**Flute foot joint with keys for low C: product brief**

**Who it is for**
- Students moving up to a better concert flute, and the repairers who look after it.
- It is the last section of the flute. It adds the notes D, C-sharp and low C (262 Hz) below D-sharp.

**Fingering (fixed by custom)**
- The right little finger does everything.
- No key pressed gives D. The D-sharp, C-sharp and C touches each give their own note when pressed alone.
- The finger must slide between C-sharp and C without lifting off.

**Fits**
- Body joint: tenon 19.8 mm outside, 10 mm long, bore 19.0 mm. The tenon is expanded by hand until it grips.
- Case: the recess takes a joint up to 140 mm long.
- The finish matches a silver-plated body joint.

**Targets**
- Neighbouring notes lie within 10 cents of an equal semitone.
- Mass is at most 80 g, so that the flute does not feel end-heavy.
- No touch needs more than 2 N at its middle.
- A touch takes a 10 N press at its middle without lasting harm.
- The D-sharp hole, shut at rest, holds 0.01 bar.
- A key has at most 0.2 mm of endwise play.
- A repairer can change a pad or take off the keys with a screwdriver, without heat.

**Environment**
- Condensed breath inside, sweat outside, daily playing.

**Volume and cost**
- 4,000 a year.
- Works cost at most €120 each, with tooling spread over the first three years.

**The maker**
- A middle-sized woodwind workshop with skilled bench hands.
- It has no machine for drawing tone holes out of a tube's wall.
- Its foundry pours brass but not nickel silver.

The designer's answer:

**Four notes from one tube**

At 262 Hz half a wavelength is 345,000 / (2 × 262) = 658 mm. One semitone up shortens that by about 37 mm, and the next two by 35 and 33 mm. Three holes of 15 mm bore go at 20, 53.5 and 87.5 mm from the socket's mouth, with the open end at 135 mm. The C-sharp and low C holes stand open at rest and the D-sharp hole is shut. An open hole does not act quite like a cut end, so these positions need a playing test.

The tube is nickel silver with a 0.4 mm wall and weighs about 24 g of an expected 72 g. A 0.6 mm wall would add about 12.5 g and break the 80 g limit.

**Which side of the hinge a hole lies on**

All touches go down under the finger, but one pad must rise and two must fall. With all three holes in one line, the D-sharp key would need a reversing lever. Instead I put the hinge 54° round from the two open holes and the D-sharp hole 54° further on. Its cup and touchpiece then lie on opposite sides of the hinge, and pressing lifts the pad. The open keys have cup and touchpiece on the same side.

All three keys turn on one 2.17 mm rod of 303 stainless steel, held by four posts. Separate pivot screws for each key would mean six centres to align. One rod needs a single reaming pass, and undoing its thread frees every key.

The hinge stands 16.8 mm from each cup's middle. A swing of 11° lifts the pad 16.8 × sin 11° = 3.2 mm, or 2.95 mm clear of the rim after the pad's 0.25 mm seat.

**Getting low C past the C-sharp key**

The C touch sits near the socket and its cup at the far end, with the C-sharp key between. A tube inside the C-sharp key's tube could carry the motion, but it would have to pass through the third post. The outer tube would grow to about 4.25 mm, and the post balls from 4.8 to about 5.4 mm to keep a full bearing face.

I use a 2.8 mm bar instead, 6.5 mm from the hinge axis. It joins the touch's lever to a lug on the low C hinge tube. In torsion alone, the spring's 3.6 N·mm over 30.9 mm turns it 0.0004 rad, which is 0.007 mm at the cup.

C must also shut the C-sharp hole. A ledge on the C-sharp lever reaches under the C lever, with 0.3 mm of felt between. Pressing C takes both keys down; pressing C-sharp leaves the C lever behind.

**A touch the finger can slide onto**

A fixed C touch would drag on the skin, so this one is a roller, 13 mm long and 5.1 mm in diameter. At rest its crown stands 0.15 to 0.65 mm above the C-sharp touchpiece. Its axis is only 6.9 mm from the hinge, which keeps it beside that touchpiece but raises the finger force.

**Three springs, three gauges**

Each key has a needle spring of hard 301 stainless wire, pushing a peg about 3.7 mm from the hinge. One gauge for all would be simpler. But 0.6 mm wire at the D-sharp spring's preload presses the pad with only 0.15 N, while 0.01 bar over the 16.8 mm rim lifts with 0.22 N. With 0.8 mm wire throughout, the C touch would need 3.2 N.

So D-sharp gets 0.8 mm, C-sharp 0.7 mm and low C 0.6 mm. The D-sharp rate is 3EI/L³ = 1.5 N/mm over 19.8 mm. With 1.4 mm of preload the pad is held by 1.5 × 1.4 × 3.7 / 16.8 = 0.46 N.

**Pads that come off cold**

Glued pads need heat, so each pad is clamped by an M2 screw and a washer against a tapped spud brazed in the cup. The washer stops on the spud, which limits the squeeze to 0.3 mm. Stock 18.5 × 2.5 mm pads overlap the rim by 0.85 mm all round. A 0.6 mm card shim backs each pad. Pads and ISO 1580 M2 × 3 screws are bought.

**A body without drawn tone holes**

Each chimney is turned, with a spigot and shoulder that locate it in the tube, then soldered. The rims are faced level afterwards. The tube is drawn stock, ground outside, with milled holes.

The socket is a turned sleeve bored 19.83 mm for the tenon. Swaging the tube's own end outward would leave a cone where the tenon needs a square shoulder, and so a groove in the bore. Turned rings stiffen both thin ends.

A rib, blanked from 0.8 mm strip and curved in a die, carries the posts. They can then be brazed to it away from the tube, whose joints are soft-soldered.

**Keys at 4,000 a year**

Arms and levers are investment cast in brass, since the foundry cannot pour nickel silver; the plating hides the difference. Forging would need dies and trimming tools for five shapes. The cost aim favours one wax die per shape, and one arm design serves all three cups. Eyes are cast solid and drilled.

Cups are blanked and drawn from 0.5 mm nickel silver sheet. Posts, pegs, spuds and the roller are turned from bar, hinge tubes cut from drawn tube and reamed, and the bar sawn from rod. The rod and roller axle are turned and threaded. Washers are stamped; card, cork and felt are die-cut. Body and keys get 8 µm of silver after brazing, with bores and threads masked.

**Order of assembly**

1. Braze the posts to the rib.
2. Soft-solder the chimneys, socket, rings and rib in place on the tube in one heat. Ream the posts in line, face the rims, buff and plate.
3. Drive the springs into their posts.
4. Braze, plate and pad each key; add corks, felt and roller.
5. Lay in the C-sharp key, then low C, then D-sharp. Screw the rod home and hook the springs behind their pegs.

**Check against the brief**

- *Tuning: within 10 cents on estimate, not shown until played.* With the open end at 127 mm, C to C-sharp would come to only about 82 to 85 cents, and low C would be some 20 cents sharp. The further 8 mm take low C's half wavelength from about 650 to 658 mm, which lowers it by 1,200 × log₂(658 / 650) = 21 cents. C to C-sharp then comes to about 103 to 106 cents, the next steps to 95 and 100. A sample must still be played, because the end correction under a raised pad is uncertain. Only 4 cents, or 1.5 mm of tube, are to spare; if it misses, the holes or the end must move.
- *Fit on the tenon: met*, with 0.03 mm clearance before the tenon is expanded.
- *Length: met*, 135 mm against 140 mm.
- *Mass: met*, about 72 g.
- *Finger force: not shown once the pads land.* The C touch is worst, at (1.67 + 0.98) × 3.7 / 6.9 = 1.4 N at full stroke, give or take about 0.3 N for the keys' weight. That leaves about 0.3 N, or 0.12 N at the cups, under the 2 N limit. The extra force to seat both pads is to be tested; if it is more, the open keys need weaker springs.
- *10 N press: to be tested.* The roller's axle sees 10 × 6.6 / 1.03 = 64 MPa at the boss, and 303 yields at about 240 MPa. Its 1.15 mm neck would see about 610 MPa if it took the bending, so what the shoulder and pilot spare it must be worked out. The cast levers and brazed joints need a load test.
- *Shut D-sharp hole: met on force*, 0.46 N against 0.22 N; leaks are to be tested by suction.
- *Endwise play: met.* It is 0.07 mm before plating; the C-sharp key can reach 0.14 mm, because the low C key's collar bounds it. The limit is 0.2 mm, and brazing can shift the posts, so each tube must be faced to fit.
- *Sliding: to be tested with players.* At rest the roller is just proud, but with C-sharp held down it stands about 2.7 mm proud.
- *Service: met*, by slotted pad screws and one slotted rod, with the springs first pushed off their pegs.
- *Finish: met* by silver plate. Wear from sweat is to be tested, as is the life of pads and card in condensed breath.
- *Cost: not costed.* Shared arms, cups and pads and the cast levers serve it, but it must be priced against €120, tooling included, before release.

Three weak spots remain. The D-sharp spring reaches about 1,240 MPa, close to the estimated 1,350 MPa where it takes a set, so it must not be bent further for more force. Its set and its life in daily playing must be tested before release; less preload would ease both. Hinge clearance is 0.03 mm nominally, but tolerances may bring it to about 0.05 mm. That runs freely but may let a pad land off its seat, so it stays open until the suction test; if pads leak, the bores must be reamed closer. The pressed roller passes the D-sharp spring peg with 0.5 mm to spare, of which play and settled pads may use 0.35 mm.

design.py (build123d, millimetres) builds the pieces and their assembly, and ends with product, the parts list, where each made piece names the folder of its shop programs. Its other words: bodies: what moves as one, the first standing still; joins: how the copies of a body hold; joints: a tree, each at 0 in the pose drawn; stops: copies that meet at the end of a range; followers: pushed along until they touch; springs: their two ends; order: each copy with the way it comes from, and how far; show: about six seconds of the product at work; part_of: the larger machine; yearly: how many are made in a year; spec: the ratings, loads, sizes and flows of such a product.

FILE: design.py
from math import cos, radians, sin, sqrt, tan

from build123d import *


# Body. x runs from the socket's mouth; angles are about the bore, from the two open holes toward the hinge.
LENGTH, BORE, WALL = 135, 19, 0.4
TUBE_R = BORE / 2 + WALL
SOCKET_BORE, TENON_L, LEAD_IN = 19.83, 10, 0.15  # honed for the standard 19.8 tenon of a flute's body joint, which is expanded until it grips
SOCKET_D, SOCKET_L, SOCKET_LINES, LINE_R, LINE_DEEP = 20.6, 14, (3.2, 4.1), 0.5, 0.08
SOCKET_SEAT, SOCKET_STOP = 19.9, 0.4  # the tube's solder seat; a shoulder stops the tube and keeps the solder out of the tenon's bore
TUBE_START = TENON_L + SOCKET_STOP
SOLDER_GAP = 0.05  # on the diameter
BEAD_D, BEAD_L, BAND_D, BAND_L = 22.2, 2.1, 20.6, 1.3  # the rings
BEAD_RISE, BAND_SWELL = 0.6, 0.15
HOLE_X = (20, 53.5, 87.5)  # D sharp, C sharp, low C
HOLE_D, CHIMNEY_D = 15, 16.2
CHIMNEY_SEAT = 15.8  # the hole in the tube that takes a chimney's spigot
RIM_H, RIM_D, RIM_EDGE = 12, 16.8, 0.3  # the rims are faced level after soldering
POST_X, POST_ANGLE = (4.5, 28, 61.5, 95), 54
HOLE_ANGLES = (2 * POST_ANGLE, 0, 0)  # the D sharp hole mirrors the others about the posts
RIB_T, RIB_W, RIB_START, RIB_END, RIB_POINT, RIB_RAMP, RIB_CORNER = 0.8, 4.8, 2.4, 107.5, 7, 3, 0.5
SCALLOP_R, RIB_WAIST = 7, 2  # where the rib passes a chimney
BALL_D, BALL_FLAT = 4.8, 1.7
NECK_D, WAIST_D, BULB_D, ANKLE_D, FOOT_D = 3, 2.7, 3.7, 3.2, 4.2
NECK_DROP, BULB_H, FOOT_H = 4.8, 1.5, 0.7
SPIGOT_HOLE, SPIGOT_L = 1.8, 0.7

# Cups and pads. z = 0 is the cup's edge, which is level with the hinge when the pad is shut.
CUP_D, CUP_T, CUP_SHOULDER, CUP_SHOULDER_R, CUP_H = 19.8, 0.5, 2.7, 1.4, 4
CUP_CROWN_D, CUP_CROWN_R, CUP_STEP, CUP_DISH_D, CUP_DISH_R, CUP_DISH = 12.6, 0.6, 0.6, 11.8, 0.2, 0.3
PAD_D, PAD_T, PAD_HOLE, PAD_PROUD, PAD_EDGE = 18.5, 2.5, 4, 0.45, 0.5  # a stock flute pad
PAD_SEAT = 0.25  # the rim lies this deep in the shut pad, which is bedded on it under a clamp
PAD_SQUEEZE = 0.3  # the washer squeezes the pad against the shim and the spud's flange, and so seals its middle
SHIM_D, SHIM_HOLE, SHIM_T = 17.2, 5.7, 0.6  # stiff card; it lies on the cup at both edges, the outer one behind the chimney's rim
SPUD_D, SPUD_FLANGE = 3.6, 5.5  # a plug in the cup centres the spud for brazing
SPUD_RECESS, SPUD_RECESS_L = 3.5, 0.2  # the spud stands on the ring round this recess, which keeps the braze from the thread
WASHER_D, WASHER_T, WASHER_HOLE = 10, 0.8, 2.2
SCREW_D, SCREW_PITCH, SCREW_L, SCREW_HEAD, SCREW_HIGH, SCREW_SLOT = 2, 0.4, 3, 4, 1.3, 0.5  # ISO 1580 M2 x 3
FORK_ANGLE, FORK_FLARE, FORK_CROTCH, ARM_FLANK, ARM_SLOPE = 31, 20, 2.2, 1.6, 5
FORK_TIP = 1.1  # blunt enough to fill

# Hinge
HINGE_Z = RIM_H + PAD_PROUD - PAD_SEAT
REACH = HINGE_Z * tan(radians(POST_ANGLE))  # from the hinge to the middle of a cup
HINGE_R = HINGE_Z / cos(radians(POST_ANGLE))
HINGE_D, HINGE_BORE = 3.2, 2.2
END_PLAY = 0.07
COLLAR_CLEAR = 0.25  # the long tube alone locates the low C key, so its collar clears the post
ROD_D, THREAD_D, THREAD_PITCH, RELIEF_D, RELIEF_L = 2.17, 1.6, 0.35, 1.15, 1
ROD_THREAD_L, SLOT_W, SLOT_DEEP, TIP_CHAMFER = 3.6, 0.4, 0.6, 0.25
EYE_W, EYE_R, RIDGE_R, RIDGE_W = 2.9, 2.1, 2.9, 0.3
EYE_BORE = HINGE_D + SOLDER_GAP
SWING = 11  # a key's stroke
RAKE = 6  # the levers stand this much above the open cups
POST_LEAN = POST_ANGLE - SWING - RAKE  # of the posts, as seen from the levers at rest

# Levers. The origin is the middle of the eye, and -y points to the finger. Outlines are (x, y, corner radius).
D_LEVER_X, ROLLER_LEVER_X, C_LEVER_X, LUG_X = 10.3, 31.7, 35.7, 65.5
TEARDROP = [(EYE_W / 2, 0, 0), (2.1, -21.6, 4), (-10, -21.6, 7.8), (-10, -6.5, 9.5), (-EYE_W / 2, -3.2, 2.2), (-EYE_W / 2, 0, 0)]
DOME_R, DOME_TOP, TEARDROP_UNDER = 50, (-2, -8, 3.3), [(-EYE_R, 0), (-11, 0.9), (-23, -0.6)]  # underside
CRANK_Y, CRANK_L, CRANK_FLANK = (-12.5, -10.1), 6, 2  # the C sharp lever's ridged crank: the two sides and the length of its outer leg
SPATULA = [(0, CRANK_Y[0], 0), (-4.4, CRANK_Y[0], 2), (-8, -22, 8.5), (-21.7, -22, 7.5), (-21.7, CRANK_Y[1], 1.3), (0, CRANK_Y[1], 0)]
SPATULA_TOP = [(-1, 2.1), (-8, 3), (-16, 2.7), (-23, 2.6)]  # just under the roller's crown, so that the finger slides across
SPATULA_UNDER = [(-CRANK_L, 0), (-14, 1.2), (-23, 1.1)]
TOUCH_EDGE = 1.1
ROLLER_Y, ROLLER_Z, ROLLER_D, ROLLER_L, ROLLER_END_D, ROLLER_TAPER = -6.9, 0.7, 5.1, 13, 3.4, 3.5
BOSS_D, BOSS_L, ROLLER_ARM_L, ROLLER_ARM_UNDER = 3.4, 4.4, 8.7, -1.1
ROLLER_BORE, ROLLER_RECESS_D, ROLLER_RECESS_L, ROLLER_PLAY = 2.25, 2.8, 1.5, 0.2
AXLE_D, AXLE_HEAD_D, AXLE_HEAD_L, AXLE_THREAD_L = 2.19, 2.7, 1.3, 3.3
PILOT_D, PILOT_L = 2.2, 2.5  # the axle's plain shank enters the boss and carries the finger's force
FELT_W, FELT_L, FELT_T, FELT_CORNER = 3, 5, 0.3, 0.5
FELT_SQUEEZE = 0.01  # the C sharp spring presses the felt this much, so that both open pads land together
LEDGE_X, LEDGE_Y, LEDGE_T = (-5.8, 0), (-11.5, -3.4), 1.2
LEDGE_Z = ROLLER_ARM_UNDER - FELT_T + FELT_SQUEEZE
BAR_D, BAR_DROP, BAR_BOSS_D, WEB_W, WEB_T = 2.8, 6.5, 4.6, 3.2, 2.2
CORK_D, CORK_T, CORK_SEAT_D = 3.5, 1, 3.8
HEEL_ANGLE, HEEL_H, STOP_X = 35, 2.6, -3.5  # where the corks land

# Needle springs and their pegs
D_WIRE, C_WIRE, OPEN_WIRE, D_SPAN, OPEN_SPAN = 0.8, 0.7, 0.6, 19.5, 20.5  # wire: D sharp, C sharp, low C; span: from the post to the peg
D_PRELOAD, C_PRELOAD, OPEN_PRELOAD = 1.4, 1.5, 1.7  # unhooked, a spring stands this far beyond its peg
SPRING_DROP, SPRING_TAIL, SPRING_CURVE, SPRING_TIP = 3.6, 1.3, 9, 1.2
SPRING_PLAY = 0.05  # the wire slides through its hole, and only its hammered tail grips
FLAT_L, FLAT_THICK, FLAT_WIDE, FLAT_TAPER = 1, 0.4, 1.96, 1.2  # the hammered tail: its length, then in wire diameters
WEDGE_GRIP = 0.08  # the tail is driven into a broached slot that is this much narrower, instead of cutting its own
PEG_D, PEG_L, PEG_ANGLE, PEG_SADDLE_R, PEG_CHAMFER = 2, 4.4, 25, 2, 0.2
D_PEG_ANGLE = 18  # the D sharp peg stands steeper, clear of the pressed roller
GROOVE_D, GROOVE_W, GROOVE_AT = 1.2, 1, 3.5

LIE = 12.8

ON = (Align.CENTER, Align.CENTER, Align.MIN)
UNDER = (Align.CENTER, Align.CENTER, Align.MAX)
ALONG_X = Rot(0, 90, 0)  # lays a turned piece's z along the bore

FIRST_FACE, LAST_FACE = POST_X[0] + BALL_FLAT, POST_X[3] - BALL_FLAT
SPLIT_X = (ROLLER_LEVER_X + C_LEVER_X) / 2
HINGE_SPANS = {
    "D sharp": (FIRST_FACE, POST_X[1] - BALL_FLAT),
    "collar": (POST_X[1] + BALL_FLAT + COLLAR_CLEAR, SPLIT_X),
    "C sharp": (SPLIT_X, POST_X[2] - BALL_FLAT),
    "low C": (POST_X[2] + BALL_FLAT, LAST_FACE),
}
ROD_L = POST_X[3] + BALL_D / 2 - TIP_CHAMFER - FIRST_FACE
BAR_L = LUG_X - ROLLER_LEVER_X + EYE_W
AXLE_L = PILOT_L + ROLLER_L - ROLLER_RECESS_L + ROLLER_PLAY
SPUD_SHOULDER = PAD_T - PAD_SQUEEZE
SPUD_L = PAD_PROUD - PAD_SQUEEZE + CUP_H - CUP_STEP - CUP_T - CUP_DISH * (1 - (SPUD_RECESS / CUP_DISH_D) ** 2)
POST_H = HINGE_R - TUBE_R - RIB_T
SOCKET_POST_H = HINGE_R - SOCKET_D / 2 - RIB_T


def tube_seen_from_lever(pressed):
    """The bore's axis in a lever's coordinates, with z along the posts."""
    return Rot(-POST_LEAN - pressed, 0, 0) * Pos(0, 0, -HINGE_R)


HEEL = tube_seen_from_lever(0) * Rot(-HEEL_ANGLE, 0, 0) * Pos(0, 0, TUBE_R + CORK_T)
D_STOP = Pos(tube_seen_from_lever(SWING).position + (STOP_X, 0, SOCKET_D / 2 + CORK_T))


# ---- Body

def make_tube():
    with BuildPart() as tube:
        with BuildSketch(Plane.YZ.offset(TUBE_START)):
            Circle(TUBE_R)
            Circle(BORE / 2, mode=Mode.SUBTRACT)
        extrude(amount=LENGTH - TUBE_START)
        with Locations(*[Rot(-angle, 0, 0) * Pos(x, 0, 0) for x, angle in zip(HOLE_X, HOLE_ANGLES)]):
            Cylinder(CHIMNEY_SEAT / 2, RIM_H, align=ON, mode=Mode.SUBTRACT)
    return tube.part


def make_socket():
    with BuildPart() as socket:
        with BuildSketch(Plane.XY):
            Polygon((0, SOCKET_BORE / 2 + LEAD_IN), (LEAD_IN, SOCKET_BORE / 2), (TENON_L, SOCKET_BORE / 2), (TENON_L, BORE / 2), (TUBE_START, BORE / 2),
                    (TUBE_START, SOCKET_SEAT / 2), (SOCKET_L, SOCKET_SEAT / 2), (SOCKET_L, SOCKET_D / 2), (0, SOCKET_D / 2), align=None)
            with Locations(*[(x, SOCKET_D / 2 + LINE_R - LINE_DEEP) for x in SOCKET_LINES]):
                Circle(LINE_R, mode=Mode.SUBTRACT)  # turned lines
        revolve(axis=Axis.X)
        with Locations((HOLE_X[0], 0, 0)):
            Cylinder((CHIMNEY_D + SOLDER_GAP) / 2, RIM_H, align=ON, mode=Mode.SUBTRACT)  # soldered round the D sharp chimney
    return socket.part


def ring(bore, band_l):
    """A bead, and behind it a band with a smaller bead."""
    edge = BEAD_D / 2 - BEAD_RISE
    with BuildPart() as piece:
        with BuildSketch(Plane.XZ):
            with BuildLine():
                Polyline((edge, 0), (bore / 2, 0), (bore / 2, BEAD_L + band_l), (BAND_D / 2 if band_l else edge, BEAD_L + band_l))
                ThreePointArc((edge, 0), (BEAD_D / 2, BEAD_L / 2), (edge, BEAD_L))
                if band_l:
                    SagittaArc((edge, BEAD_L), (BAND_D / 2, BEAD_L + band_l / 2), -BAND_SWELL)
                    Line((BAND_D / 2, BEAD_L + band_l / 2), (BAND_D / 2, BEAD_L + band_l))
            make_face()
        revolve()
    return piece.part


def make_socket_ring():
    return ring(SOCKET_D + SOLDER_GAP, 0)


def make_end_ring():
    return ring(2 * TUBE_R + SOLDER_GAP, BAND_L)


def chimney_blank():
    """A chimney as turned: a spigot, a shoulder that stands on the tube's crest, and a bead round the flat rim; z = 0 is the bore's axis."""
    spigot = (CHIMNEY_SEAT - SOLDER_GAP) / 2
    with BuildPart() as blank:
        with BuildSketch(Plane.XZ) as wall:
            Polygon((HOLE_D / 2, 0), (spigot, 0), (spigot, TUBE_R), (CHIMNEY_D / 2, TUBE_R), (CHIMNEY_D / 2, RIM_H - 3.5 * RIM_EDGE),
                    (RIM_D / 2, RIM_H - 2 * RIM_EDGE), (RIM_D / 2, RIM_H), (HOLE_D / 2, RIM_H), align=None)
            fillet(wall.vertices().filter_by_position(Axis.Y, RIM_H - 3 * RIM_EDGE, RIM_H), RIM_EDGE)
        revolve()
    return blank.part


def make_chimney():
    with BuildPart() as chimney:
        add(chimney_blank())
        with BuildSketch(Plane.YZ):
            Circle(BORE / 2)
        extrude(amount=CHIMNEY_D, both=True, mode=Mode.SUBTRACT)
    return chimney.part


def rib_line(lift):
    """The rib's side view, lift above its seat: it steps down from the socket onto the tube."""
    high, low, step = SOCKET_D / 2 + lift, TUBE_R + lift, SOCKET_L + RIB_CORNER
    return [(-RIB_RAMP, high), (step, high), (step + RIB_RAMP, low), (RIB_END + 2 * RIB_RAMP, low)]


def rib_outline():
    half = RIB_W / 2
    with BuildSketch() as outline:
        Polygon((RIB_START, half), (RIB_START, -half), (RIB_END - RIB_POINT, -half), (RIB_END, 0), (RIB_END - RIB_POINT, half), align=None)
        for x, angle in zip(HOLE_X, HOLE_ANGLES):
            with Locations((x, (SCALLOP_R + RIB_WAIST - half) * (angle - POST_ANGLE) / POST_ANGLE)):
                Circle(SCALLOP_R, mode=Mode.SUBTRACT)
        fillet(outline.vertices(), RIB_CORNER)
    return outline.sketch


def make_rib():
    with BuildPart() as rib:
        with BuildSketch(Plane.XY):
            Polygon(*rib_line(0), *rib_line(RIB_T)[::-1], align=None)
        revolve(axis=Axis.X, revolution_arc=180)
        extrude(rib_outline(), amount=HINGE_R, mode=Mode.INTERSECT)
        with Locations(*[(x, 0, 0) for x in POST_X]):
            Cylinder(SPIGOT_HOLE / 2, HINGE_R, align=ON, mode=Mode.SUBTRACT)
    return rib.part


def post_blank(height):
    """A post as turned: the ball's middle at the origin, the foot at -height."""
    ball, neck, spigot = BALL_D / 2, NECK_D / 2, (SPIGOT_HOLE - SOLDER_GAP) / 2
    chin, bulb_end = -sqrt(ball**2 - neck**2), BULB_H - height
    with BuildPart() as blank:
        with BuildSketch(Plane.XZ):
            with BuildLine():
                ThreePointArc((0, ball), (ball, 0), (neck, chin))
                ThreePointArc((neck, chin), (WAIST_D / 2, (chin - NECK_DROP) / 2), (neck, -NECK_DROP))
                ThreePointArc((neck, -NECK_DROP), (BULB_D / 2, (bulb_end - NECK_DROP) / 2), (ANKLE_D / 2, bulb_end))
                Polyline((ANKLE_D / 2, bulb_end), (FOOT_D / 2, FOOT_H - height), (FOOT_D / 2, -height), (spigot, -height),
                         (spigot, -height - SPIGOT_L), (0, -height - SPIGOT_L), (0, ball))
            make_face()
        revolve()
    return blank.part


def wedge_slot(wire):
    """Width and height of the slot for a spring's tail, and how far it runs past the post's axis."""
    return FLAT_WIDE * wire - WEDGE_GRIP, FLAT_THICK * wire + SPRING_PLAY, FLAT_L + FLAT_TAPER * wire - SPRING_TAIL


def post(height, flats, bore, wire=0, tail=1):
    """flats: the sides along x on which hinge tubes bear; tail: the side from which the spring is driven in."""
    with BuildPart() as piece:
        add(post_blank(height))
        for side in flats:
            with BuildSketch(Plane.YZ.offset(side * BALL_FLAT)):
                Circle(BALL_D / 2)
            extrude(amount=side * BALL_D, mode=Mode.SUBTRACT)
        with BuildSketch(Plane.YZ):
            Circle(bore / 2)
            if wire:
                with Locations((0, -SPRING_DROP)):
                    Circle((wire + SPRING_PLAY) / 2)
        extrude(amount=BALL_D, both=True, mode=Mode.SUBTRACT)
        if wire:
            width, thick, past = wedge_slot(wire)
            with BuildSketch(Plane.YZ.offset(-tail * past)):
                with Locations((0, -SPRING_DROP)):
                    Rectangle(width, thick)
            extrude(amount=tail * BALL_D, mode=Mode.SUBTRACT)
    return piece.part


def make_tapped_post():
    return post(SOCKET_POST_H, [1], THREAD_D, D_WIRE, tail=-1)


def make_plain_post():
    return post(POST_H, [1, -1], HINGE_BORE)


def make_middle_post():
    return post(POST_H, [1, -1], HINGE_BORE, C_WIRE)


def make_end_post():
    return post(POST_H, [-1], HINGE_BORE, OPEN_WIRE)


# ---- Rods, tubes and springs

def screw_rod(d, length, thread_l, head_d=0, head_l=0):
    """A slotted rod that stands on its shoulder at z = 0, with the M1.6 thread below."""
    with BuildPart() as rod:
        Cylinder(d / 2, length, align=ON)
        if head_d:
            with Locations((0, 0, length)):
                Cylinder(head_d / 2, head_l, align=ON)
        Cylinder(RELIEF_D / 2, RELIEF_L, align=UNDER)
        with Locations((0, 0, -RELIEF_L)):
            Cylinder(THREAD_D / 2, thread_l - RELIEF_L, align=UNDER)
        chamfer(rod.edges().sort_by(Axis.Z)[0], TIP_CHAMFER)
        with Locations((0, 0, length + head_l)):
            Box(2 * d, SLOT_W, SLOT_DEEP, align=UNDER, mode=Mode.SUBTRACT)
    return rod.part


def make_hinge_rod():
    return screw_rod(ROD_D, ROD_L, ROD_THREAD_L)


def make_roller_axle():
    return screw_rod(AXLE_D, AXLE_L, AXLE_THREAD_L, AXLE_HEAD_D, AXLE_HEAD_L)


def sleeve(outside, inside, length):
    with BuildPart() as piece:
        with BuildSketch():
            Circle(outside / 2)
            Circle(inside / 2, mode=Mode.SUBTRACT)
        extrude(amount=length)
    return piece.part


def hinge_tube(key):
    start, end = HINGE_SPANS[key]
    return sleeve(HINGE_D, HINGE_BORE, end - start - END_PLAY)


def make_d_sharp_hinge_tube():
    return hinge_tube("D sharp")


def make_hinge_collar():
    return hinge_tube("collar")


def make_c_sharp_hinge_tube():
    return hinge_tube("C sharp")


def make_low_c_hinge_tube():
    return hinge_tube("low C")


def make_bridge_bar():
    with BuildPart() as bar:
        Cylinder(BAR_D / 2, BAR_L, align=ON)
    return bar.part


def make_spring_peg():
    """z runs out from the hinge's axis."""
    with BuildPart() as peg:
        Cylinder(PEG_D / 2, PEG_L, align=ON)
        chamfer(peg.edges().sort_by(Axis.Z)[-1], PEG_CHAMFER)
        with BuildSketch(Plane.XY.offset(GROOVE_AT)):
            Circle(PEG_D)
            Circle(GROOVE_D / 2, mode=Mode.SUBTRACT)
        extrude(amount=GROOVE_W / 2, both=True, mode=Mode.SUBTRACT)
        with BuildSketch(Plane.YZ):
            with Locations((0, HINGE_D / 2 - PEG_SADDLE_R)):
                Circle(PEG_SADDLE_R)
        extrude(amount=PEG_D, both=True, mode=Mode.SUBTRACT)
    return peg.part


def spring_bow(wire, peg_angle):
    """How far the peg's groove holds a spring off its line."""
    return SPRING_DROP * tan(radians(peg_angle)) - (GROOVE_D + wire) / 2 / cos(radians(peg_angle))


def spring_path(wire, span, peg_angle):
    """Straight through the post, curved toward +y, and straight again to the peg's groove and past it."""
    knee = Vector((NECK_D + SPRING_CURVE) / 2, 0)
    leg = Vector(span, spring_bow(wire, peg_angle)) - knee
    with BuildLine() as path:
        tail = Line((-SPRING_TAIL, 0), (NECK_D / 2, 0))
        arc = TangentArc(tail @ 1, knee + leg.normalized() * SPRING_CURVE / 2, tangent=tail % 1)
        Line(arc @ 1, knee + leg + leg.normalized() * SPRING_TIP)
    return path.line


def spring(wire, span, peg_angle=PEG_ANGLE):
    round_from = FLAT_L + FLAT_TAPER * wire - SPRING_TAIL
    with BuildPart() as piece:
        with BuildSketch(Plane.YZ.offset(-SPRING_TAIL)):
            Circle(wire / 2)
        sweep(path=spring_path(wire, span, peg_angle))
        split(bisect_by=Plane.YZ.offset(round_from))
        with BuildSketch(Plane.YZ.offset(-SPRING_TAIL), Plane.YZ.offset(FLAT_L - SPRING_TAIL)):
            Rectangle(FLAT_WIDE * wire, FLAT_THICK * wire)
        with BuildSketch(Plane.YZ.offset(round_from)):
            Circle(wire / 2)
        loft(ruled=True)
    return piece.part


def make_d_sharp_spring():
    return spring(D_WIRE, D_SPAN, D_PEG_ANGLE)


def make_c_sharp_spring():
    return spring(C_WIRE, OPEN_SPAN)


def make_open_key_spring():
    return spring(OPEN_WIRE, OPEN_SPAN)


# ---- Cups and what they hold

def cup_line(inset):
    """The cup's section from its edge to its middle, inset from the outside."""
    dish_z = CUP_H - CUP_STEP
    with BuildLine() as line:
        Polyline((CUP_D / 2, 0), (CUP_D / 2, CUP_SHOULDER), (CUP_CROWN_D / 2, CUP_H), (CUP_DISH_D / 2, dish_z))
        TangentArc((0, dish_z - CUP_DISH), (CUP_DISH_D / 2, dish_z), tangent=(1, 0))
    wire = line.wire()
    for x, radius in ((CUP_D / 2, CUP_SHOULDER_R), (CUP_CROWN_D / 2, CUP_CROWN_R), (CUP_DISH_D / 2, CUP_DISH_R)):
        wire = wire.fillet_2d(radius, [v for v in wire.vertices() if abs(v.X - x) < 0.01 and v.Y > 0])
    return wire.offset_2d(inset, side=Side.LEFT, closed=False) if inset else wire


def cup_solid(inset):
    """All that lies under the cup's outside, or under its inside."""
    line = cup_line(inset)
    with BuildPart() as solid:
        with BuildSketch(Plane.XZ):
            with BuildLine():
                add(line)
                Polyline(line.vertices().sort_by(Axis.X)[0], (0, 0), (CUP_D / 2 - inset, 0))
            make_face()
        revolve()
    return solid.part

def make_cup():
    with BuildPart() as cup:
        add(cup_solid(0))
        add(cup_solid(CUP_T), mode=Mode.SUBTRACT)
    return cup.part

def make_spud():
    with BuildPart() as spud:
        Cylinder(SPUD_D / 2, SPUD_SHOULDER, align=ON)
        with Locations((0, 0, SPUD_SHOULDER)):
            Cylinder(SPUD_FLANGE / 2, SPUD_L - SPUD_SHOULDER, align=ON)
        with Locations((0, 0, SPUD_L)):
            CounterBoreHole(SCREW_D / 2, SPUD_RECESS / 2, SPUD_RECESS_L)
    return spud.part


def make_pad():
    with BuildPart() as pad:
        add(sleeve(PAD_D, PAD_HOLE, PAD_T))
        fillet(pad.edges().filter_by(GeomType.CIRCLE).group_by(SortBy.RADIUS)[-1], PAD_EDGE)
    return pad.part


def make_pad_shim():
    return sleeve(SHIM_D, SHIM_HOLE, SHIM_T)


def make_pad_washer():
    return sleeve(WASHER_D, WASHER_HOLE, WASHER_T)


def make_pad_screw():
    with BuildPart() as screw:
        Cylinder(SCREW_HEAD / 2, SCREW_HIGH, align=ON)
        fillet(screw.edges().group_by(Axis.Z)[-1], SCREW_HIGH * 0.35)
        with Locations((0, 0, SCREW_HIGH)):
            Box(2 * SCREW_HEAD, SCREW_SLOT, SCREW_HIGH, mode=Mode.SUBTRACT)
        Cylinder(SCREW_D / 2, SCREW_L, align=UNDER)
        chamfer(screw.edges().group_by(Axis.Z)[0], SCREW_PITCH * 0.6)
    return screw.part


# ---- Arms and levers: cast solid, then drilled

def eye():
    with BuildPart() as piece:
        with BuildSketch():
            Polygon((-EYE_W / 2, 0), (EYE_W / 2, 0), (EYE_W / 2, EYE_R), (RIDGE_W / 2, RIDGE_R), (-RIDGE_W / 2, RIDGE_R), (-EYE_W / 2, EYE_R), align=None)
        revolve(axis=Axis.X)
    return piece.part


def drilled(casting, bar=False):
    with BuildPart() as piece:
        add(casting)
        with BuildSketch(Plane.YZ):
            Circle(EYE_BORE / 2)
            if bar:
                with Locations((0, -BAR_DROP)):
                    Circle((BAR_D + SOLDER_GAP) / 2)
        extrude(amount=EYE_W, both=True, mode=Mode.SUBTRACT)
    return piece.part


def fork(stem, crotch, tip_r):
    """A Y whose flanks sweep from the stem's half width out to tips that lie tip_r from the cup's middle."""
    outward = Vector(sin(radians(FORK_ANGLE)), cos(radians(FORK_ANGLE)))
    tip, inside = (Vector(0, -REACH) + outward * r for r in (tip_r, CUP_D / 2 - FORK_TIP))
    with BuildSketch() as outline:
        with BuildLine() as line:
            Polyline((0, 0), (stem, 0), (stem, -crotch))
            TangentArc((stem, -crotch), tip, tangent=(sin(radians(FORK_FLARE)), -cos(radians(FORK_FLARE))))
            Polyline(tip, inside, (0, inside.Y))
            mirror(line.line, about=Plane.YZ)
        make_face()
    return outline.sketch


def cup_arm_casting():
    base = fork(EYE_W / 2, FORK_CROTCH, CUP_D / 2 + FORK_TIP)
    top = fork(RIDGE_W / 2, FORK_CROTCH, CUP_D / 2 + RIDGE_W)
    with BuildPart() as arm:
        extrude(base, amount=ARM_FLANK, dir=(0, 0, 1))
        loft([Pos(0, 0, ARM_FLANK) * base, Pos(0, 0, RIDGE_R) * Rot(ARM_SLOPE, 0, 0) * top], ruled=True)
        add(eye())
        with Locations((0, -REACH, 0)):
            Cylinder(CUP_D / 2, 2 * CUP_H, mode=Mode.SUBTRACT)
    return arm.part


def make_cup_arm():
    return drilled(cup_arm_casting())


def lever_outline(corners):
    with BuildSketch() as outline:
        Polygon(*[c[:2] for c in corners], align=None)
        for x, y, radius in corners:
            if radius:
                fillet(outline.vertices().sort_by_distance((x, y, 0))[0], radius)
    return outline.sketch


def under_teardrop():
    """What lies below the D sharp lever's arched underside."""
    far = 2 * HINGE_R
    with BuildPart() as room:
        with BuildSketch(Plane.YZ):
            with BuildLine():
                ThreePointArc(*TEARDROP_UNDER)
                Polyline(TEARDROP_UNDER[0], (far, 0), (far, -far), (-far, -far), (-far, TEARDROP_UNDER[-1][1]), TEARDROP_UNDER[-1])
            make_face()
        extrude(amount=far, both=True)
    return room.part


def d_sharp_lever_casting():
    with BuildPart() as lever:
        extrude(lever_outline(TEARDROP), amount=2 * CUP_H, both=True)
        with Locations(Pos(DOME_TOP) * Pos(0, 0, -DOME_R)):
            Sphere(DOME_R, rotation=(0, 90, 0), mode=Mode.INTERSECT)
        fillet([e for e in lever.faces().filter_by(GeomType.SPHERE)[0].edges() if e.center().Y < -0.1], TOUCH_EDGE)
        add(under_teardrop(), mode=Mode.SUBTRACT)
        add(eye())
        with Locations(D_STOP):
            Cylinder(CORK_SEAT_D / 2, TEARDROP_UNDER[1][1] - D_STOP.position.Z, align=ON)
    return lever.part


def make_d_sharp_lever():
    return drilled(d_sharp_lever_casting())


def under_wave(points):
    """What lies below a surface that is level at the crank and runs in a wave toward the socket."""
    far = 2 * HINGE_R
    with BuildPart() as room:
        with BuildSketch(Plane.XZ):
            with BuildLine():
                Spline(*points, tangents=[(-1, 0), (-1, 0)])
                Polyline(points[0], (far, points[0][1]), (far, -far), (-far, -far), (-far, points[-1][1]), points[-1])
            make_face()
        extrude(amount=far, both=True)
    return room.part


def crank_outline(width, depth):
    """An L about the crank's ridge: width across the leg from the eye, depth across the outer leg."""
    x, outer, inner = width / 2, (sum(CRANK_Y) - depth) / 2, (sum(CRANK_Y) + depth) / 2
    with BuildSketch() as outline:
        Polygon((x, 0), (-x, 0), (-x, inner), (-CRANK_L, inner), (-CRANK_L, outer), (x, outer), align=None)
    return outline.sketch


def over_ledge():
    """The room in which the roller lever comes down on the felt."""
    with BuildPart() as room:
        with Locations((-EYE_W / 2, CRANK_Y[1], LEDGE_Z)):
            Box(CRANK_L, LEDGE_Y[1] - LEDGE_Y[0], -LEDGE_Z, align=(Align.MAX, Align.MIN, Align.MIN))
    return room.part


def c_sharp_lever_casting():
    crank = crank_outline(EYE_W, CRANK_Y[1] - CRANK_Y[0])
    with BuildPart() as lever:
        extrude(lever_outline(SPATULA), amount=2 * CUP_H, both=True)
        add(under_wave(SPATULA_TOP), mode=Mode.INTERSECT)
        sides = lever.faces().filter_by(lambda f: abs(f.normal_at().Z) < 0.01 and f.center().X < -0.1)
        fillet(sides.edges().filter_by(lambda e: e.bounding_box().min.Z > -CUP_H), TOUCH_EDGE)
        add(under_wave(SPATULA_UNDER), mode=Mode.SUBTRACT)
        extrude(crank, amount=CRANK_FLANK, dir=(0, 0, 1))
        loft([Pos(0, 0, CRANK_FLANK) * crank, Pos(0, 0, RIDGE_R) * crank_outline(RIDGE_W, RIDGE_W)], ruled=True)
        with BuildSketch():  # the ledge for the coupling felt
            with Locations((sum(LEDGE_X) / 2, sum(LEDGE_Y) / 2)):
                RectangleRounded(LEDGE_X[1] - LEDGE_X[0], LEDGE_Y[1] - LEDGE_Y[0], FELT_CORNER)
        extrude(amount=LEDGE_Z - LEDGE_T)
        add(over_ledge(), mode=Mode.SUBTRACT)
        add(eye())
    return lever.part


def make_c_sharp_lever():
    return drilled(c_sharp_lever_casting())


def bridge_end():
    """An eye, and below it the boss that takes the bridge bar."""
    with BuildPart() as piece:
        add(eye())
        Box(WEB_T, WEB_W, BAR_DROP, align=UNDER)
        with Locations((0, 0, -BAR_DROP)):
            Cylinder(BAR_BOSS_D / 2, EYE_W, rotation=(0, 90, 0))
    return piece.part


def roller_lever_casting():
    from_eye = (Align.CENTER, Align.MAX)
    with BuildPart() as lever:
        with BuildSketch(Plane.XY.offset(ROLLER_ARM_UNDER)):
            Rectangle(EYE_W, ROLLER_ARM_L, align=from_eye)
        extrude(amount=CRANK_FLANK - ROLLER_ARM_UNDER)
        with BuildSketch(Plane.XY.offset(RIDGE_R)) as ridge:
            Rectangle(RIDGE_W, RIDGE_W - ROLLER_Y, align=from_eye)
        loft([lever.faces().sort_by(Axis.Z)[-1], ridge.sketch.face()], ruled=True)
        add(bridge_end())
        with Locations(Pos(0, ROLLER_Y, ROLLER_Z) * ALONG_X):
            Cylinder(BOSS_D / 2, BOSS_L, align=UNDER)
    return lever.part


def make_roller_lever():
    with BuildPart() as lever:
        add(drilled(roller_lever_casting(), bar=True))
        with Locations(Pos(-BOSS_L, ROLLER_Y, ROLLER_Z) * ALONG_X):
            Cylinder(PILOT_D / 2, PILOT_L, align=ON, mode=Mode.SUBTRACT)
            Cylinder(THREAD_D / 2, BOSS_L + EYE_W, align=ON, mode=Mode.SUBTRACT)
    return lever.part


def bridge_lug_casting():
    heel = (HEEL * Pos(0, 0, HEEL_H / 2)).position
    with BuildPart() as lug:
        add(bridge_end())
        with BuildSketch(Plane.YZ):
            Polygon((-WEB_W / 2, -BAR_DROP), (heel.Y - WEB_T / 2, heel.Z), (heel.Y + WEB_T / 2, heel.Z), (WEB_W / 2, -BAR_DROP), align=None)
        extrude(amount=WEB_T / 2, both=True)
        with Locations(HEEL):
            Cylinder(CORK_SEAT_D / 2, HEEL_H, align=ON)
    return lug.part


def make_bridge_lug():
    return drilled(bridge_lug_casting(), bar=True)


def make_roller():
    big, small = ROLLER_D / 2, ROLLER_END_D / 2
    with BuildPart() as roller:
        with BuildSketch(Plane.XZ):
            with BuildLine():
                Line((big, ROLLER_TAPER), (big, ROLLER_L - ROLLER_TAPER))
                TangentArc((big, ROLLER_TAPER), (small, 0), tangent=(0, -1))
                TangentArc((big, ROLLER_L - ROLLER_TAPER), (small, ROLLER_L), tangent=(0, 1))
                Polyline((small, 0), (0, 0), (0, ROLLER_L), (small, ROLLER_L))
            make_face()
        revolve()
        with Locations((0, 0, ROLLER_L)):
            CounterBoreHole(ROLLER_BORE / 2, ROLLER_RECESS_D / 2, ROLLER_RECESS_L)
    return roller.part


def make_stop_cork():
    with BuildPart() as cork:
        Cylinder(CORK_D / 2, CORK_T, align=ON)
    return cork.part


def make_coupling_felt():
    with BuildPart() as felt:
        with BuildSketch():
            RectangleRounded(FELT_W, FELT_L, FELT_CORNER)
        extrude(amount=FELT_T)
    return felt.part


# ---- Places

body = Pos(0, 0, BEAD_D / 2) * Rot(LIE, 0, 0)
holes = [body * Rot(-angle, 0, 0) * Pos(x, 0, 0) for x, angle in zip(HOLE_X, HOLE_ANGLES)]
on_rib = body * Rot(-POST_ANGLE, 0, 0)
hinge = on_rib * Pos(0, 0, HINGE_R)
levers = hinge * Rot(POST_LEAN, 0, 0)
arms = [holes[0] * Pos(0, -REACH, HINGE_Z) * Rot(0, 0, 180), *[hole * Pos(0, REACH, HINGE_Z) * Rot(-SWING, 0, 0) for hole in holes[1:]]]
cups = [arm * Pos(0, -REACH, 0) for arm in arms]
pads = [cup * Pos(0, 0, -PAD_PROUD) for cup in cups]
spuds = [pad * Pos(0, 0, PAD_SQUEEZE) for pad in pads]
PEG_X = (POST_X[0] + D_SPAN, POST_X[2] - OPEN_SPAN, POST_X[3] - OPEN_SPAN)
PEG_ANGLES = (D_PEG_ANGLE, PEG_ANGLE, PEG_ANGLE)
springs = [hinge * Pos(POST_X[0], 0, -SPRING_DROP) * Rot(180, 0, 0), *[hinge * Pos(x, 0, -SPRING_DROP) * Rot(0, 0, 180) for x in POST_X[2:]]]
roller_seat = levers * Pos(ROLLER_LEVER_X - BOSS_L, ROLLER_Y, ROLLER_Z) * Rot(0, -90, 0)


def on_rod(key):
    return hinge * Pos(HINGE_SPANS[key][0] + END_PLAY / 2, 0, 0) * ALONG_X


if __name__ == "__main__":
    chimney, arm, cup, spud, peg = make_chimney(), make_cup_arm(), make_cup(), make_spud(), make_spring_peg()
    pad, shim, washer, screw = make_pad(), make_pad_shim(), make_pad_washer(), make_pad_screw()
    cork = make_stop_cork()
    assembly = Compound(children=[
        body * make_tube(),  # Tube-1
        body * Rot(-HOLE_ANGLES[0], 0, 0) * make_socket(),  # Socket-1
        body * ALONG_X * make_socket_ring(),  # Socket ring-1
        body * Pos(LENGTH, 0, 0) * Rot(0, -90, 0) * make_end_ring(),  # End ring-1
        *[place * chimney for place in holes],  # Chimney
        on_rib * make_rib(),  # Rib-1
        hinge * Pos(POST_X[0], 0, 0) * make_tapped_post(),  # Tapped post-1
        hinge * Pos(POST_X[1], 0, 0) * make_plain_post(),  # Plain post-1
        hinge * Pos(POST_X[2], 0, 0) * make_middle_post(),  # Middle post-1
        hinge * Pos(POST_X[3], 0, 0) * make_end_post(),  # End post-1
        hinge * Pos(FIRST_FACE, 0, 0) * ALONG_X * make_hinge_rod(),  # Hinge rod-1
        springs[0] * make_d_sharp_spring(),  # D sharp spring-1
        springs[1] * make_c_sharp_spring(),  # C sharp spring-1
        springs[2] * make_open_key_spring(),  # Open key spring-1
        on_rod("D sharp") * make_d_sharp_hinge_tube(),  # D sharp hinge tube-1
        on_rod("collar") * make_hinge_collar(),  # Hinge collar-1
        on_rod("C sharp") * make_c_sharp_hinge_tube(),  # C sharp hinge tube-1
        on_rod("low C") * make_low_c_hinge_tube(),  # Low C hinge tube-1
        *[hinge * Pos(x, 0, 0) * Rot(180 - angle, 0, 0) * peg for x, angle in zip(PEG_X, PEG_ANGLES)],  # Spring peg
        *[place * arm for place in arms],  # Cup arm
        *[place * cup for place in cups],  # Cup
        *[place * spud for place in spuds],  # Spud
        *[place * Pos(0, 0, PAD_T) * shim for place in pads],  # Pad shim
        *[place * pad for place in pads],  # Pad
        *[place * Pos(0, 0, -WASHER_T) * washer for place in spuds],  # Pad washer
        *[place * Pos(0, 0, -WASHER_T) * Rot(180, 0, 0) * screw for place in spuds],  # Pad screw
        levers * Pos(D_LEVER_X, 0, 0) * make_d_sharp_lever(),  # D sharp lever-1
        levers * Pos(C_LEVER_X, 0, 0) * make_c_sharp_lever(),  # C sharp lever-1
        levers * Pos(ROLLER_LEVER_X, 0, 0) * make_roller_lever(),  # Roller lever-1
        levers * Pos(LUG_X, 0, 0) * make_bridge_lug(),  # Bridge lug-1
        levers * Pos(ROLLER_LEVER_X - EYE_W / 2, 0, -BAR_DROP) * ALONG_X * make_bridge_bar(),  # Bridge bar-1
        roller_seat * Pos(0, 0, ROLLER_PLAY / 2) * make_roller(),  # Roller-1
        roller_seat * Pos(0, 0, -PILOT_L) * make_roller_axle(),  # Roller axle-1
        levers * Pos(D_LEVER_X, 0, -CORK_T) * D_STOP * cork,  # Stop cork-1
        levers * Pos(LUG_X, 0, 0) * HEEL * Pos(0, 0, -CORK_T) * cork,  # Stop cork-2
        levers * Pos(ROLLER_LEVER_X, FELT_L / 2 - ROLLER_ARM_L, LEDGE_Z) * make_coupling_felt(),  # Coupling felt-1
    ])


def made(name, material="nickel silver", finish="silver", **more):
    return {name: {"folder": name.lower().replace(" ", "_"), "material": material, "finish": finish, **more}}


def thread(male, d, pitch, start, end):
    return [{"male": male, "d": d, "pitch": pitch, "from": start, "to": end}]


def way(place, *direction):
    """A direction of that place, in the product's frame."""
    return (place * Pos(*direction)).position - place.position


CAST = "brass CC754S"
ALONG, BACK, OUT = [1, 0, 0], [-1, 0, 0], way(hinge, 0, 0, 1)
POSTS = ["Tapped post-1", "Plain post-1", "Middle post-1", "End post-1"]
SPRINGS = ["D sharp spring-1", "C sharp spring-1", "Open key spring-1"]
SPRING_POSTS = [POSTS[0], *POSTS[2:]]
KEYS = ["D sharp", "C sharp", "low C"]
HINGE_TUBES = ["D sharp hinge tube-1", "C sharp hinge tube-1", "Low C hinge tube-1"]
KEY_LEVERS = ["D sharp lever-1", "C sharp lever-1", "Bridge lug-1"]
KEY_SOFT = ["Stop cork-1", "Coupling felt-1", "Stop cork-2"]
KEY_EXTRA = [[], [], ["Bridge bar-1", "Roller lever-1", "Hinge collar-1", "Roller axle-1"]]
CUP_SET = ["Cup arm", "Cup", "Spud", "Spring peg", "Pad shim", "Pad", "Pad washer", "Pad screw"]


def put(copies, direction, travel):
    return {"put": [copies] if isinstance(copies, str) else copies, "from": direction, "travel": travel}


def key_steps(k):
    """One key is brazed up, then fitted with its pad and its cork or felt."""
    n, down = k + 1, way(cups[k], 0, 0, -1)
    bridge = [put("Bridge bar-1", BACK, 10), put("Roller lever-1", BACK, 10), put("Hinge collar-1", BACK, 10)]
    roller = [put("Roller-1", BACK, 10), put("Roller axle-1", BACK, 20)]
    soft = [way(levers, 0, 0, -1), way(levers, 0, 0, 1), way(levers * HEEL, 0, 0, -1)][k]
    return {"group": KEYS[k] + " key", "steps": [
        {"put": [HINGE_TUBES[k]]},
        put(f"Spring peg-{n}", way(hinge * Rot(-PEG_ANGLES[k], 0, 0), 0, 0, -1), 10) if k else put(KEY_LEVERS[k], BACK, 20),
        put(f"Cup arm-{n}", ALONG, 15),
        put(KEY_LEVERS[k], BACK, 20) if k else put(f"Spring peg-{n}", way(hinge * Rot(-PEG_ANGLES[k], 0, 0), 0, 0, -1), 10),
        put(f"Cup-{n}", -down, 10),
        put(f"Spud-{n}", down, 10),
        *(bridge if k == 2 else []),
        *[put(f"{name}-{n}", down, 10) for name in CUP_SET[4:]],
        put(KEY_SOFT[k], soft, 5),
        *(roller if k == 2 else []),
    ]}


product = {
    "name": "Flute foot joint",
    "yearly": 4000,
    "part_of": "concert flute",
    "pieces": {
        **made("Tube"), **made("Socket"), **made("Socket ring"), **made("End ring"), **made("Chimney"), **made("Rib"),
        **made("Tapped post", threads=thread(False, THREAD_D, THREAD_PITCH, [BALL_FLAT, 0, 0], [-BALL_D / 2, 0, 0])),
        **made("Plain post"), **made("Middle post"), **made("End post"),
        **made("Hinge rod", "stainless steel 303", "stainless steel", threads=thread(True, THREAD_D, THREAD_PITCH, [0, 0, -RELIEF_L], [0, 0, -ROD_THREAD_L])),
        **made("D sharp spring", "stainless spring steel 301", "stainless steel", flexible=True),
        **made("C sharp spring", "stainless spring steel 301", "stainless steel", flexible=True),
        **made("Open key spring", "stainless spring steel 301", "stainless steel", flexible=True),
        **made("D sharp hinge tube"), **made("Hinge collar"), **made("C sharp hinge tube"), **made("Low C hinge tube"),
        **made("Spring peg"), **made("Cup arm", CAST), **made("Cup"), **made("Spud"),
        **made("Pad shim", "card", "white card"),
        **made("Pad washer", "brass C260", "nickel"),
        **made("D sharp lever", CAST), **made("C sharp lever", CAST), **made("Bridge lug", CAST), **made("Bridge bar"),
        **made("Roller lever", CAST, threads=thread(False, THREAD_D, THREAD_PITCH, [PILOT_L - BOSS_L, ROLLER_Y, ROLLER_Z], [EYE_W / 2, ROLLER_Y, ROLLER_Z])),
        **made("Roller"),
        **made("Roller axle", "stainless steel 303", "stainless steel", threads=thread(True, THREAD_D, THREAD_PITCH, [0, 0, -RELIEF_L], [0, 0, -AXLE_THREAD_L])),
        **made("Stop cork", "cork", "cork"), **made("Coupling felt", "felt", "#8a6a4a felt"),
        "Pad": {"bought": "flute pad 18.5 x 2.5, felt in a double skin", "material": "felt", "finish": "#d9b21c felt", "grams": 0.25},
        "Pad screw": {"bought": "slotted pan head screw ISO 1580 M2 x 3, stainless", "material": "stainless steel 304", "finish": "stainless steel",
                      "grams": 0.18, "threads": thread(True, SCREW_D, SCREW_PITCH, [0, 0, 0], [0, 0, -SCREW_L])},
    },
    "bodies": {
        "body": ["Tube-1"],
        **{key: [HINGE_TUBES[k], KEY_LEVERS[k], KEY_SOFT[k], *KEY_EXTRA[k], *[f"{name}-{k + 1}" for name in CUP_SET]] for k, key in enumerate(KEYS)},
        "roller": ["Roller-1"],
    },

    "joins": [
        # soft-soldered in one heat, in a jig
        *[[copy, "Tube-1", "solder"] for copy in ("Socket-1", "End ring-1", "Chimney-1", "Chimney-2", "Chimney-3", "Rib-1")],
        *[[copy, "Socket-1", "solder"] for copy in ("Socket ring-1", "Chimney-1", "Rib-1")],
        # these are silver-brazed by torch, before any soft soldering
        *[[copy, "Rib-1", "solder"] for copy in POSTS],
        *[[copy, HINGE_TUBES[k], "solder"] for k in range(3) for copy in (KEY_LEVERS[k], f"Cup arm-{k + 1}", f"Spring peg-{k + 1}")],
        *[[f"{name}-{n}", f"Cup-{n}", "solder"] for n in (1, 2, 3) for name in ("Cup arm", "Spud")],
        ["Bridge bar-1", "Bridge lug-1", "solder"], ["Bridge bar-1", "Roller lever-1", "solder"], ["Hinge collar-1", "Roller lever-1", "solder"],
        *[[wire, holder, "press"] for wire, holder in zip(SPRINGS, SPRING_POSTS)],  # the flat tail is driven in as a wedge
        *[[soft, lever, "glue"] for soft, lever in zip(KEY_SOFT, KEY_LEVERS)],
    ],

    "joints": [
        *[{"name": key, "type": "hinge", "on": "body", "moves": key, "at": (hinge * Pos(x, 0, 0)).position, "axis": ALONG, "range": [0, SWING]} for key, x in zip(KEYS, HOLE_X)],
        {"name": "roller", "type": "hinge", "on": "low C", "moves": "roller", "at": roller_seat.position, "axis": ALONG},
    ],
    "followers": [{"joint": "C sharp", "between": ["Coupling felt-1", "Roller lever-1"], "toward": -1}],
    "stops": [  # the corks are sanded to set the openings, and the felt is picked so that both open pads land together
        {"joint": "D sharp", "at": 0, "between": ["Pad-1", "Chimney-1"]},
        {"joint": "D sharp", "at": SWING, "between": ["Stop cork-1", "Socket-1"]},
        {"joint": "C sharp", "at": 0, "between": ["Coupling felt-1", "Roller lever-1"]},
        {"joint": "C sharp", "at": SWING, "between": ["Pad-2", "Chimney-2"]},
        {"joint": "low C", "at": 0, "between": ["Stop cork-2", "Tube-1"]},
        {"joint": "low C", "at": SWING, "between": ["Pad-3", "Chimney-3"]},
    ],
    "springs": [
        {"copy": copy, "from": ["body", place.position], "to": [key, (place * Pos(span, spring_bow(wire, angle), 0)).position]}
        for copy, place, key, wire, span, angle in zip(SPRINGS, springs, KEYS, (D_WIRE, C_WIRE, OPEN_WIRE), (D_SPAN, OPEN_SPAN, OPEN_SPAN), PEG_ANGLES)
    ],
    "order": [
        {"put": ["Tube-1"]},
        *[put(f"Chimney-{k + 1}", way(hole, 0, 0, 1), 10) for k, hole in enumerate(holes)],
        put("Socket-1", BACK, 10), put("Socket ring-1", BACK, 5), put("End ring-1", ALONG, 10),
        {"group": "rib and posts", "steps": [{"put": ["Rib-1"]}, put(POSTS, OUT, 5)]},
        put("@rib and posts", OUT, 10),
        # the posts are reamed, the rims levelled and the body buffed and plated here, and each key before its shim goes in
        put(SPRINGS[0], BACK, 25), put(SPRINGS[1:], ALONG, 25),
        *[key_steps(k) for k in range(3)],
        put("@C sharp key", way(levers, 0, 0, 1), 20),
        put("@low C key", way(hinge * Rot(-15, 0, 0), 0, 0, 1), 25),
        put("@D sharp key", way(hinge * Rot(-25, 0, 0), 0, 0, 1), 25),
        put("Hinge rod-1", ALONG, 100),  # tightened on its shoulder; only then is each spring hooked behind its peg
    ],
    "spec": {
        "size": [LENGTH, None, None], "grams": 72,
        "work": [{"drive": "low C", "by": "finger", "out": "C sharp", "travel": SWING}],
        "flows": [{"of": "air", "bar": 0.01, "bore": BORE, "in": (body * Pos(1, 0, 0)).position, "out": (body * Pos(LENGTH - 1, 0, 0)).position, "open": {"C sharp": SWING, "low C": SWING}}],
        "loads": [{"joint": key, "newtons": 10} for key in KEYS],  # a little finger's full force
    },
    "show": [
        {"move": {"D sharp": SWING}, "seconds": 0.8}, {"move": {"D sharp": 0}, "seconds": 0.8},
        {"move": {"C sharp": SWING}, "seconds": 0.8}, {"move": {"C sharp": 0}, "seconds": 0.8},
        {"move": {"low C": SWING, "roller": 180}, "seconds": 1.4}, {"move": {"low C": 0, "roller": 0}, "seconds": 1.4},
    ],
}
